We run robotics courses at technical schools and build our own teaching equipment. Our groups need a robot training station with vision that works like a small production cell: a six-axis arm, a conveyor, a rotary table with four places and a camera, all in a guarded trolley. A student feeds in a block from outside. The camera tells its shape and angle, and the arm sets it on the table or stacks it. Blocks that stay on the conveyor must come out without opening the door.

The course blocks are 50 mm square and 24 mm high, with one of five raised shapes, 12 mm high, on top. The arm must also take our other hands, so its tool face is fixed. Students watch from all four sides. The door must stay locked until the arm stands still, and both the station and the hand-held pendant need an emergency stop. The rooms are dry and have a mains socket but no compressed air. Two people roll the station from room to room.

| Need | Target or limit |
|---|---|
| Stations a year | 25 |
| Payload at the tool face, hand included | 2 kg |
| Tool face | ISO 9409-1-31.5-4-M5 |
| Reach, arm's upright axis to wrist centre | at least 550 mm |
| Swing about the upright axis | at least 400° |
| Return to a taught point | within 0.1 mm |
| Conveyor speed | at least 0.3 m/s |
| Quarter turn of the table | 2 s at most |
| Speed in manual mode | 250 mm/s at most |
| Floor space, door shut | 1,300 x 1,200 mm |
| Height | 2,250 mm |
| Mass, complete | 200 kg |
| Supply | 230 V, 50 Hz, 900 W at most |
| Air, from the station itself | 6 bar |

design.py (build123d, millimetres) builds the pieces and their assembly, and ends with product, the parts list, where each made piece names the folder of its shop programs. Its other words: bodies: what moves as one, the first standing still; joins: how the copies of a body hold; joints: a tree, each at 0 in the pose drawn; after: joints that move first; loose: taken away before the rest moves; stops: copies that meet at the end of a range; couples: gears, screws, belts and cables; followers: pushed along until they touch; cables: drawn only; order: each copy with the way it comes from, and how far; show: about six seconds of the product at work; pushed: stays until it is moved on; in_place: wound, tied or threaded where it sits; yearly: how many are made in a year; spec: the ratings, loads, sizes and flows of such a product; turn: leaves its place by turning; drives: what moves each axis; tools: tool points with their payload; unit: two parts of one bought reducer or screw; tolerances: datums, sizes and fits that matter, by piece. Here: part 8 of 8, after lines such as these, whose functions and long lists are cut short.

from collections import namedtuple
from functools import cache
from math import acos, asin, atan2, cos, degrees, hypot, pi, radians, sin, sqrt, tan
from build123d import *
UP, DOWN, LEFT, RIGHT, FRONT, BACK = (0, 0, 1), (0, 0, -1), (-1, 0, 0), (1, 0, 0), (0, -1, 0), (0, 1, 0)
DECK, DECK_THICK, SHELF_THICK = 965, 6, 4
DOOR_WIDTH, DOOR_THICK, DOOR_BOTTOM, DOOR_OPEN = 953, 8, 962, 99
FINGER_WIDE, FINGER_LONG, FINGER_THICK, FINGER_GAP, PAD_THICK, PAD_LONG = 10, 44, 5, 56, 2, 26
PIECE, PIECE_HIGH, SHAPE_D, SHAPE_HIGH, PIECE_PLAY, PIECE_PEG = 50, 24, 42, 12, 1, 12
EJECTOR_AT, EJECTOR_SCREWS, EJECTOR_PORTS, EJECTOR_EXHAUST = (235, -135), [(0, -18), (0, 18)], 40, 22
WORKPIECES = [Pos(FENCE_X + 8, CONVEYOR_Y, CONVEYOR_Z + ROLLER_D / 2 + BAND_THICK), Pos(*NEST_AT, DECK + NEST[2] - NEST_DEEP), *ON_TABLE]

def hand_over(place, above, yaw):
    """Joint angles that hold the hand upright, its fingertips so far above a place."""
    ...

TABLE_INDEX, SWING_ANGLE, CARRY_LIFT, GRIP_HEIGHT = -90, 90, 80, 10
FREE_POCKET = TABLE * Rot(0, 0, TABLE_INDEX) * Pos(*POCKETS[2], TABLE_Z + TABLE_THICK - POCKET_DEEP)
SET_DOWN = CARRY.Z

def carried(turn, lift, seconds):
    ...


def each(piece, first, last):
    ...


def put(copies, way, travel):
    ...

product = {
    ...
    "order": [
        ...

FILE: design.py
        {"group": "upper arm", "steps": [
            {"put": ["Upper arm-1"]},
            {"group": "J2 reducer", "steps": [
                {"put": ["Size 20 flexspline-2", "Size 20 output bearing-2", "Size 20 output seal-2", "Size 20 circular spline-2", "Size 20 wave generator-2"]},
                put(["Pulley 60 x 30-1"], BACK, 40),
                put(["Set screw-4"], (0.974, 0.0, -0.225), 10)]},
            put(["@J2 reducer"], FRONT, 130),
            put([*each("Size 20 flange screw", 9, 16)], FRONT, 40),
            {"group": "J3 reducer", "steps": [
                {"put": ["Size 17 flexspline-1", "Size 17 output bearing-1", "Size 17 output seal-1", "Size 17 circular spline-1", "Size 17 wave generator-1"]},
                put(["Pulley 40 x 25-1"], BACK, 40),
                put(["Set screw-6"], (0.974, 0.0, -0.225), 10)]},
            put(["@J3 reducer"], FRONT, 130),
            put([*each("J3 flange screw", 1, 8)], FRONT, 40),
            {"group": "J2 motor", "steps": [
                {"put": ["J2 motor stator-1", "J2 motor rotor-1", "J2 motor encoder-1", "J2 motor brake-1"]},
                put(["Large motor plate-2"], BACK, 30),
                put([*each("Large motor screw", 5, 8)], BACK, 30),
                put(["Pulley 20 x 8-1"], BACK, 30),
                put(["Set screw-3"], (-0.326, 0.0, -0.946), 10)]},
            put(["@J2 motor"], BACK, 150),
            put([*each("Large plate screw", 5, 8)], BACK, 30),
            {"group": "J3 motor", "steps": [
                {"put": ["J3 motor stator-1", "J3 motor rotor-1", "J3 motor encoder-1", "J3 motor brake-1"]},
                put(["Large motor plate-3"], BACK, 30),
                put([*each("Large motor screw", 9, 12)], BACK, 30),
                put(["Pulley 20 x 8-2"], BACK, 30),
                put(["Set screw-5"], (-0.035, 0.0, -0.999), 10)]},
            put(["@J3 motor"], BACK, 150),
            put([*each("Large plate screw", 9, 12)], BACK, 30),
            {"put": ["J2 belt-1"], "in_place": "wound"},
            {"put": ["J3 belt-1"], "in_place": "wound"},
            put(["Dowel 5-2", "Dowel 5-3"], FRONT, 20)]},
        put(["@upper arm"], BACK, 130),
        put([*each("J2 output screw", 1, 8)], FRONT, 60),
        {"group": "elbow", "steps": [
            {"put": ["Elbow-1"]},
            put(["Output dowel 5-3"], BACK, 50),
            {"group": "J4 reducer", "steps": [
                {"put": ["Size 14 flexspline-1", "Size 14 output bearing-1", "Size 14 output seal-1", "Size 14 circular spline-1", "Size 14 wave generator-1"]},
                put(["Pulley 32 x 20-1"], RIGHT, 40),
                put(["Set screw-8"], (0.0, -0.866, -0.5), 10)]},
            put(["@J4 reducer"], LEFT, 100),
            put([*each("J4 flange screw", 1, 6)], LEFT, 40),
            {"group": "J4 motor", "steps": [
                {"put": ["J4 motor stator-1", "J4 motor rotor-1", "J4 motor encoder-1"]},
                put(["J4 motor plate-1"], LEFT, 30),
                put([*each("Small motor screw", 1, 4)], LEFT, 30),
                put(["Pulley 20 x 5-1"], LEFT, 30),
                put(["Set screw-7"], BACK, 10),
                {"put": ["J4 belt-1"], "in_place": "wound"}]},
            {"put": ["@J4 motor"], "path": [[7, 0, 0], [0, 0, 1.8], [100, 0, 0]]},
            put(["Small plate screw-1", "Small plate screw-2"], RIGHT, 30),
            {"group": "elbow cover", "steps": [
                {"put": ["Elbow cover-1"]},
                put(["Insert-1", "Insert-2"], BACK, 15),
                put(["Insert-3", "Insert-4"], FRONT, 15)]},
            put(["@elbow cover"], RIGHT, 30),
            put(["Elbow cover screw-1", "Elbow cover screw-2"], BACK, 30),
            put(["Elbow cover screw-3", "Elbow cover screw-4"], FRONT, 30)]},
        put(["@elbow"], FRONT, 130),
        put([*each("J3 output screw", 1, 8)], FRONT, 60),
        {"group": "arm cheek", "steps": [
            {"put": ["Upper arm cheek-1"]},
            put(["Trunnion-1", "Trunnion-2"], BACK, 20),
            put(["Stop pin-3", "Stop pin-4"], BACK, 20),
            put([*each("Trunnion screw", 1, 8)], FRONT, 50),
            put(["Fork bearing inner ring-1", "Fork bearing outer ring-1"], BACK, 20),
            put(["Fork bearing inner ring-2", "Fork bearing outer ring-2"], BACK, 20),
            put(["Loom clip-1", "Loom clip-2"], FRONT, 40),
            put(["Loom clip screw-1", "Loom clip screw-2"], FRONT, 40)]},
        put(["@arm cheek"], FRONT, 30),
        put([*each("Cheek screw", 1, 4)], FRONT, 60),
        put(["Upper arm cover-1"], FRONT, 20),
        put(["Upper arm cover-2"], BACK, 20),
        put([*each("Cover screw", 9, 15)], FRONT, 30),
        put([*each("Cover screw", 16, 24)], BACK, 30),
        put(["Cable clip-1", "Cable clip-2"], FRONT, 20),
        put(["Clip screw-1", "Clip screw-2"], FRONT, 30),
        {"group": "forearm", "steps": [
            {"put": ["Forearm-1"]},
            put(["Output dowel 4-1"], RIGHT, 15)]},
        put(["@forearm"], LEFT, 30),
        put([*each("J4 output screw", 1, 6)], LEFT, 240),
        put([*each("Nose plug", 1, 6)], LEFT, 20),
        {"group": "J5 reducer", "steps": [
            {"put": ["J5 flexspline-1", "J5 output bearing-1", "J5 output seal-1", "J5 circular spline-1", "J5 wave generator-1"]},
            put(["Pulley 24 x 6-1"], BACK, 40),
            put(["Set screw-10"], RIGHT, 10)]},
        put(["@J5 reducer"], FRONT, 80),
        put([*each("Size 11 flange screw", 1, 4)], FRONT, 30),
        {"group": "J5 motor", "steps": [
            {"put": ["J5 motor stator-1", "J5 motor rotor-1", "J5 motor encoder-1", "J5 motor brake-1"]},
            put(["Small motor plate-1"], BACK, 30),
            put([*each("Small motor screw", 5, 8)], BACK, 30),
            put(["Pulley 16 x 5-1"], BACK, 30),
            put(["Set screw-9"], RIGHT, 10)]},
        put(["@J5 motor"], BACK, 90),
        put(["Small plate screw-3", "Small plate screw-4"], BACK, 30),
        {"put": ["J5 belt-1"], "in_place": "wound"},
        put(["Dowel 4-1", "Dowel 4-2"], FRONT, 20),
        {"group": "wrist", "steps": [
            {"put": ["Wrist housing-1"]},
            put(["Output dowel 3-1"], BACK, 25),
            put(["Wrist stop pin-1"], FRONT, 15),
            {"group": "J6 reducer", "steps": [
                {"put": ["J6 flexspline-1", "J6 output bearing-1", "J6 output seal-1", "J6 circular spline-1", "J6 wave generator-1"]},
                put(["Mitre shim-1"], UP, 30),
                put(["Mitre gear-2"], UP, 30),
                put(["Set screw-14"], RIGHT, 10)]},
            put(["@J6 reducer"], DOWN, 70),
            put([*each("Size 11 flange screw", 5, 8)], DOWN, 40),
            {"group": "tool flange", "steps": [
                {"put": ["Tool flange-1"]},
                put(["Output dowel 3-2"], UP, 15)]},
            put(["@tool flange"], DOWN, 30),
            put([*each("J6 output screw", 1, 4)], DOWN, 30),
            {"group": "wrist cap", "steps": [
                {"put": ["Wrist cap-1"]},
                put(["Wrist seal-1"], DOWN, 10)]},
            put(["@wrist cap"], DOWN, 30),
            put([*each("Wrist cap screw", 1, 4)], DOWN, 30)]},
        put(["@wrist"], FRONT, 80),
        put([*each("J5 output screw", 1, 4)], FRONT, 60),
        {"group": "wrist hub", "steps": [
            {"put": ["Wrist hub-1"]},
            put(["Mitre bearing inner ring-1", "Mitre bearing outer ring-1"], BACK, 15),
            {"group": "mitre shaft", "steps": [
                {"put": ["Mitre shaft-1"]},
                put(["Mitre bearing inner ring-2", "Mitre bearing outer ring-2"], BACK, 50)]},
            put(["@mitre shaft"], FRONT, 50),
            put(["Mitre gear-1"], BACK, 20),
            put(["Set screw-13"], (0.988, 0.0, 0.156), 10)]},
        put(["@wrist hub"], FRONT, 40),
        put([*each("Wrist hub screw", 1, 4)], FRONT, 30),
        put(["Wrist bearing inner ring-1", "Wrist bearing outer ring-1"], FRONT, 25),
        put(["Forearm cheek-1"], FRONT, 40),
        put([*each("Forearm cheek screw", 1, 4)], FRONT, 30),
        put(["Pulley 20 x 6-1"], FRONT, 20),
        put(["Set screw-12"], (0.988, 0.0, 0.156), 10),
        {"group": "J6 motor", "steps": [
            {"put": ["30 W motor stator-1", "30 W motor rotor-1", "30 W motor encoder-1", "30 W motor brake-1"]},
            put(["Small motor plate-2"], FRONT, 30),
            put([*each("Small motor screw", 9, 12)], FRONT, 30),
            put(["Pulley 22 x 5-1"], FRONT, 30),
            put(["Set screw-11"], RIGHT, 10)]},
        put(["@J6 motor"], FRONT, 80),
        put(["Small plate screw-5", "Small plate screw-6"], FRONT, 30),
        {"put": ["J6 belt-1"], "in_place": "wound"},
        put(["Air outlet-1"], FRONT, 20),
        put(["Cover screw-25", "Cover screw-26"], FRONT, 30),
        put(["Near forearm cover-1"], FRONT, 30),
        put(["Far forearm cover-1"], BACK, 30),
        put([*each("Forearm cover screw", 1, 4)], BACK, 30),
        put([*each("Forearm cover screw", 5, 8)], FRONT, 30),
        put(["Forearm lid-1"], FRONT, 20),
        put([*each("Short cover screw", 9, 12)], FRONT, 30),
        {"group": "tool shank", "steps": [
            {"put": ["Tool shank-1"]},
            put(["Dowel 5-4"], UP, 15)]},
        put(["@tool shank"], DOWN, 20),
        put([*each("Tool shank screw", 1, 4)], DOWN, 70),
        {"group": "gripper", "steps": [
            {"put": ["Gripper body-1", "Gripper jaw-1", "Gripper jaw-2"]},
            put(["Gripper holder-1"], UP, 20),
            put(["Holder screw-1", "Holder screw-2"], UP, 50),
            {"group": "finger 1", "steps": [
                {"put": ["Finger-1"]},
                put(["Finger pad-1"], FRONT, 10)]},
            put(["@finger 1"], DOWN, 20),
            put(["Finger screw-1", "Finger screw-2"], DOWN, 50),
            {"group": "finger 2", "steps": [
                {"put": ["Finger-2"]},
                put(["Finger pad-2"], BACK, 10)]},
            put(["@finger 2"], DOWN, 20),
            put(["Finger screw-3", "Finger screw-4"], DOWN, 50)]},
        put(["@gripper"], DOWN, 40),
        put(["Star knob-1"], LEFT, 30),
        put(["Star knob-2"], FRONT, 30),
        put(["Machine plug-1"], RIGHT, 30),
        {"group": "conveyor", "steps": [
            {"put": ["Conveyor beam-1"]},
            put([*each("Slot nut", 1, 5), *each("Slot nut", 9, 13)], LEFT, 260),
            put(["Slot clip-1", "Slot clip-2"], RIGHT, 460),
            put([*each("Slot nut", 6, 8), *each("Slot nut", 14, 17)], RIGHT, 260),
            put(["Idler plate-1"], FRONT, 20),
            put(["Drive plate-1"], FRONT, 20),
            put([*each("End plate screw", 1, 4)], FRONT, 30),
            {"group": "idler", "steps": [
                {"put": ["Idler roller-1"]},
                put(["Idler bearing inner ring-1", "Idler bearing outer ring-1"], FRONT, 15),
                put(["Idler axle-1"], BACK, 70),
                put(["Idler bearing inner ring-2", "Idler bearing outer ring-2"], BACK, 20)]},
            put(["@idler"], BACK, 80),
            put(["End plate screw-9"], FRONT, 30),
            put(["Conveyor belt-1"], BACK, 150),
            put(["Idler plate-2"], BACK, 20),
            {"group": "motor end plate", "steps": [
                {"put": ["Motor end plate-1"]},
                put(["Drive bearing inner ring-2", "Drive bearing outer ring-2"], FRONT, 10),
                {"group": "drive roller", "steps": [
                    {"put": ["Drive roller-1"]},
                    put(["Drive bearing inner ring-1", "Drive bearing outer ring-1"], FRONT, 10)]},
                put(["@drive roller"], FRONT, 70)]},
            put(["@motor end plate"], BACK, 90),
            put([*each("End plate screw", 5, 8), "End plate screw-10"], BACK, 30),
            put(["Drive key-1"], RIGHT, 10),
            put(["Belt gearmotor-1", "Belt gear output-1"], BACK, 60),
            put([*each("Gearmotor screw", 1, 4)], BACK, 60),
            put(["Conveyor leg-1", "Conveyor leg-3"], FRONT, 20),
            put(["Conveyor leg-2", "Conveyor leg-4"], BACK, 20),
            put(["Leg washer-1", "Leg washer-2"], FRONT, 20),
            put(["Leg washer-3", "Leg washer-4"], BACK, 20),
            put(["Leg screw-1", "Leg screw-2"], FRONT, 40),
            put(["Leg screw-3", "Leg screw-4"], BACK, 40),
            put(["Fence-1"], FRONT, 20),
            put(["Bracket screw-1", "Bracket screw-2"], FRONT, 30),
            put(["Fence-2"], BACK, 20),
            put(["Bracket screw-3", "Bracket screw-4"], BACK, 30),
            put(["Sensor spacer-1"], BACK, 20),
            {"group": "belt sensor", "steps": [
                {"put": ["Sensor bracket-1"]},
                put(["Belt sensor-1"], BACK, 30),
                put(["Sensor nut-1"], FRONT, 10),
                put(["Sensor nut-2"], BACK, 60)]},
            put(["@belt sensor"], BACK, 30),
            put(["Sensor bracket screw-1"], BACK, 30)]},
        put(["@conveyor"], UP, 800),
        put([*each("Leg foot screw", 1, 4)], DOWN, 70),
        {"group": "camera mast", "steps": [
            {"put": ["Camera post-1"]},
            put(["Slot nut-18", "Slot nut-19"], UP, 140),
            put(["Slot nut-20"], DOWN, 50),
            put(["Camera foot-1"], RIGHT, 20),
            put(["Camera foot screw-1"], RIGHT, 50),
            {"group": "camera", "steps": [
                {"put": ["Camera-1"]},
                put(["Camera lens-1"], DOWN, 20),
                put(["Camera plug-1"], UP, 20),
                put(["Camera plate-1"], RIGHT, 20),
                put(["Cover screw-27", "Cover screw-28"], RIGHT, 30)]},
            put(["@camera"], FRONT, 150),
            put(["Camera knob-1", "Camera plate screw-1"], RIGHT, 30)]},
        put(["@camera mast"], UP, 900),
        put(["Profile end screw-1"], DOWN, 70),
        put(["Camera foot screw-2"], UP, 60),
        {"group": "table stand", "steps": [
            {"put": ["Table foot-1"]},
            put(["Table post-1", "Table post-2"], UP, 20),
            put(["Table post screw-1", "Table post screw-2"], DOWN, 30),
            put(["Post clip-1"], UP, 80),
            {"group": "table head", "steps": [
                {"put": ["Table plate-1"]},
                put(["Table gearmotor-1", "Table shaft-1"], DOWN, 40),
                put(["Table motor screw-1", "Table motor screw-2"], UP, 30),
                put(["Table sensor-1"], DOWN, 30),
                put(["Sensor nut-3"], DOWN, 60),
                put(["Sensor nut-4"], UP, 15)]},
            put(["@table head"], UP, 100),
            put(["Table plate screw-1", "Table plate screw-2"], UP, 30)]},
        put(["@table stand"], UP, 300),
        put(["Table foot screw-1", "Table foot screw-2"], UP, 150),
        {"group": "table hub", "steps": [
            {"put": ["Table hub-1"]},
            put(["Table bearing inner ring-1", "Table bearing outer ring-1"], DOWN, 15)]},
        put(["@table hub"], UP, 30),
        put(["Table set screw-1"], RIGHT, 30),
        {"group": "disc", "steps": [
            {"put": ["Table disc-1"]},
            put([*each("Table pin", 1, 4)], DOWN, 15)]},
        put(["@disc"], UP, 30),
        put([*each("Table disc screw", 1, 3)], UP, 30),
        put(["Nest-1"], UP, 50),
        put(["Nest screw-1", "Nest screw-2"], UP, 30),
        put(["Ejector-1"], UP, 50),
        put(["Ejector screw-1", "Ejector screw-2"], UP, 30),
        put(["Lock bracket-1"], RIGHT, 30),
        put(["Lock bracket screw-1", "Lock bracket screw-2"], RIGHT, 30),
        put(["Interlock spacer-1", "Interlock spacer-2"], UP, 50),
        put(["Interlock switch-1", "Interlock head-1"], UP, 50),
        put(["Interlock switch-2", "Interlock head-2"], UP, 50),
        put([*each("Interlock screw", 1, 4)], UP, 70),
        put(["Left guard-1"], LEFT, 30),
        put(["Right guard-1"], RIGHT, 30),
        put(["Rear guard-1"], BACK, 30),
        put([*each("Guard washer", 1, 8)], LEFT, 30),
        put([*each("Guard washer", 9, 16)], RIGHT, 30),
        put([*each("Guard washer", 17, 24)], BACK, 30),
        put([*each("Guard screw", 1, 8)], LEFT, 30),
        put([*each("Guard screw", 9, 16)], RIGHT, 30),
        put([*each("Guard screw", 17, 24)], BACK, 30),
        put(["Infeed chute-1"], RIGHT, 15),
        put(["Guard washer-25", "Guard washer-26"], LEFT, 30),
        put(["Infeed screw-1", "Infeed screw-2"], LEFT, 30),
        {"put": ["Chute nut-1", "Chute nut-2"], "path": [[12, 0, 0], [0, -90, 0]]},
        put(["Outfeed chute-1"], UP, 200),
        put(["Bin-1"], RIGHT, 30),
        put(["Guard washer-27", "Guard washer-28"], RIGHT, 30),
        put(["Outfeed screw-1", "Outfeed screw-2"], RIGHT, 30),
        put(["Chute nut-3", "Chute nut-4"], LEFT, 12),
        put(["Catch-1"], RIGHT, 20),
        put(["Catch screw-1", "Catch screw-2"], RIGHT, 30),
        {"group": "signal tower", "steps": [
            {"put": ["Lamp bracket-1"]},
            put(["Lamp stem-1", "Red lamp-1", "Green lamp-1", "Yellow lamp-1", "Blue lamp-1", "Lamp cap-1"], UP, 20),
            put([*each("Lamp screw", 1, 4)], UP, 15)]},
        put(["@signal tower"], LEFT, 30),
        put(["Lamp bracket screw-1", "Lamp bracket screw-2"], LEFT, 30),
        put(["Hinge post leaf-1", "Hinge door leaf-1"], FRONT, 20),
        put(["Hinge post leaf-2", "Hinge door leaf-2"], FRONT, 20),
        put(["Hinge post leaf-3", "Hinge door leaf-3"], FRONT, 20),
        put(["Hinge post leaf-4", "Hinge door leaf-4"], FRONT, 20),
        put([*each("Hinge post screw", 1, 8)], FRONT, 18),
        {"group": "door", "steps": [
            {"put": ["Door-1"]},
            put(["Handle-1"], (0.988, 0.156, 0.0), 20),
            put(["Handle washer-1", "Handle washer-2"], (-0.988, -0.156, 0.0), 30),
            put(["Handle screw-1", "Handle screw-2"], (-0.988, -0.156, 0.0), 30),
            put(["Strike-1"], (-0.988, -0.156, 0.0), 10),
            put(["Strike screw-1", "Strike screw-2"], (0.988, 0.156, 0.0), 30),
            put(["Key foot-1", "Key-1"], (-0.988, -0.156, 0.0), 10),
            put(["Key foot-2", "Key-2"], (-0.988, -0.156, 0.0), 10),
            put([*each("Key screw", 1, 4)], (0.988, 0.156, 0.0), 30)]},
        put(["@door"], FRONT, 200),
        put([*each("Hinge door screw", 1, 8)], (0.988, 0.156, 0.0), 22),
        put([*each("Hinge washer", 1, 8)], (-0.988, -0.156, 0.0), 10),
        put([*each("Hinge nut", 1, 8)], (-0.988, -0.156, 0.0), 10),
        {"put": ["Mains plug-1"], "path": [[0, 0, 30], [0, 500, 0]]},
        {"put": ["Controller-1", "Controller motor plug-1", *each("Controller signal plug", 1, 5)], "path": [[0, 0, 30], [0, -700, 0]]},
        {"group": "compressor", "steps": [
            {"put": ["Compressor-1"]},
            put(["Regulator-1"], UP, 20),
            put(["Tank gauge-1"], FRONT, 20)]},
        {"put": ["@compressor"], "path": [[0, 0, 30], [0, 450, 0]]},
        {"put": ["Button box base-1", "Button box lid-1", "Power lamp-1", "Mode selector-1", "Door button-1", "Cycle button-1", "Box stop collar-1", "Box stop button-1"], "path": [[0, 0, 30], [-350, 0, 0]]},
        {"put": ["Pendant-1", "Pendant screen-1", "Pendant stop collar-1", "Pendant stop button-1"], "path": [[0, 0, 30], [0, -350, 0]]},
        {"group": "suction tool", "steps": [
            {"put": ["Suction tool-1"]},
            put(["Suction knob-1"], RIGHT, 30),
            put(["Cup fitting-1", "Suction cup-1"], UP, 20)]},
        put(["@suction tool"], UP, 200),
        {"group": "workpiece 1", "steps": [
            {"put": ["Workpiece-1"]},
            put(["Circle shape-1"], UP, 15)]},
        put(["@workpiece 1"], UP, 60),
        {"group": "workpiece 2", "steps": [
            {"put": ["Workpiece-2"]},
            put(["Square shape-1"], UP, 15)]},
        put(["@workpiece 2"], UP, 60),
        {"group": "workpiece 3", "steps": [
            {"put": ["Workpiece-3"]},
            put(["Star shape-1"], UP, 15)]},
        put(["@workpiece 3"], UP, 60),
        {"group": "workpiece 4", "steps": [
            {"put": ["Workpiece-4"]},
            put(["Cross shape-1"], UP, 15)]},
        put(["@workpiece 4"], UP, 60),
        {"group": "workpiece 5", "steps": [
            {"put": ["Workpiece-5"]},
            put(["Triangle shape-1"], UP, 15)]},
        put(["@workpiece 5"], UP, 60),
    ],
    "show": [
        {"move": {"door": -DOOR_OPEN}, "seconds": 0.7},
        {"move": {"J1": -30, "J4": 70, "J5": -30, "J6": -60, "table": TABLE_INDEX}, "seconds": 1.0},
        {"move": hand_over(WORKPIECES[0], 70, -90), "seconds": 0.7},
        {"move": hand_over(WORKPIECES[0], GRIP_HEIGHT, -90), "seconds": 0.5},
        {"move": {"grip": (FINGER_GAP - PIECE) / 2}, "seconds": 0.2},
        *[carried(0, CARRY_LIFT * k / 4, 0.1) for k in range(1, 5)],
        *[carried(SWING_ANGLE * k / 10, CARRY_LIFT, 0.12) for k in range(1, 11)],
        *[carried(SWING_ANGLE, CARRY_LIFT + (SET_DOWN - CARRY_LIFT) * k / 5, 0.1) for k in range(1, 6)],
        {"move": {"grip": 0}, "seconds": 0.2},
        {"move": {**hand_over(FREE_POCKET, 80, 0), "belt": 270}, "seconds": 0.5},
        {"move": {"J1": 0, "J2": 0, "J3": 0, "J5": 0, "J6": 0, "belt": 720}, "seconds": 0.9},
    ],
    "spec": {"grams": 179000, "size": [None, None, 1950], "volts": 230, "watts": 900, "mates": [["Tool flange-1", "PCD 31.5"]],
             "flows": [{"of": "air", "bar": 6, "in": [EJECTOR_AT[0] + 20, EJECTOR_AT[1], DECK + EJECTOR_PORTS], "out": [EJECTOR_AT[0] - 28, EJECTOR_AT[1], DECK + EJECTOR_EXHAUST], "bore": 4}]},
}
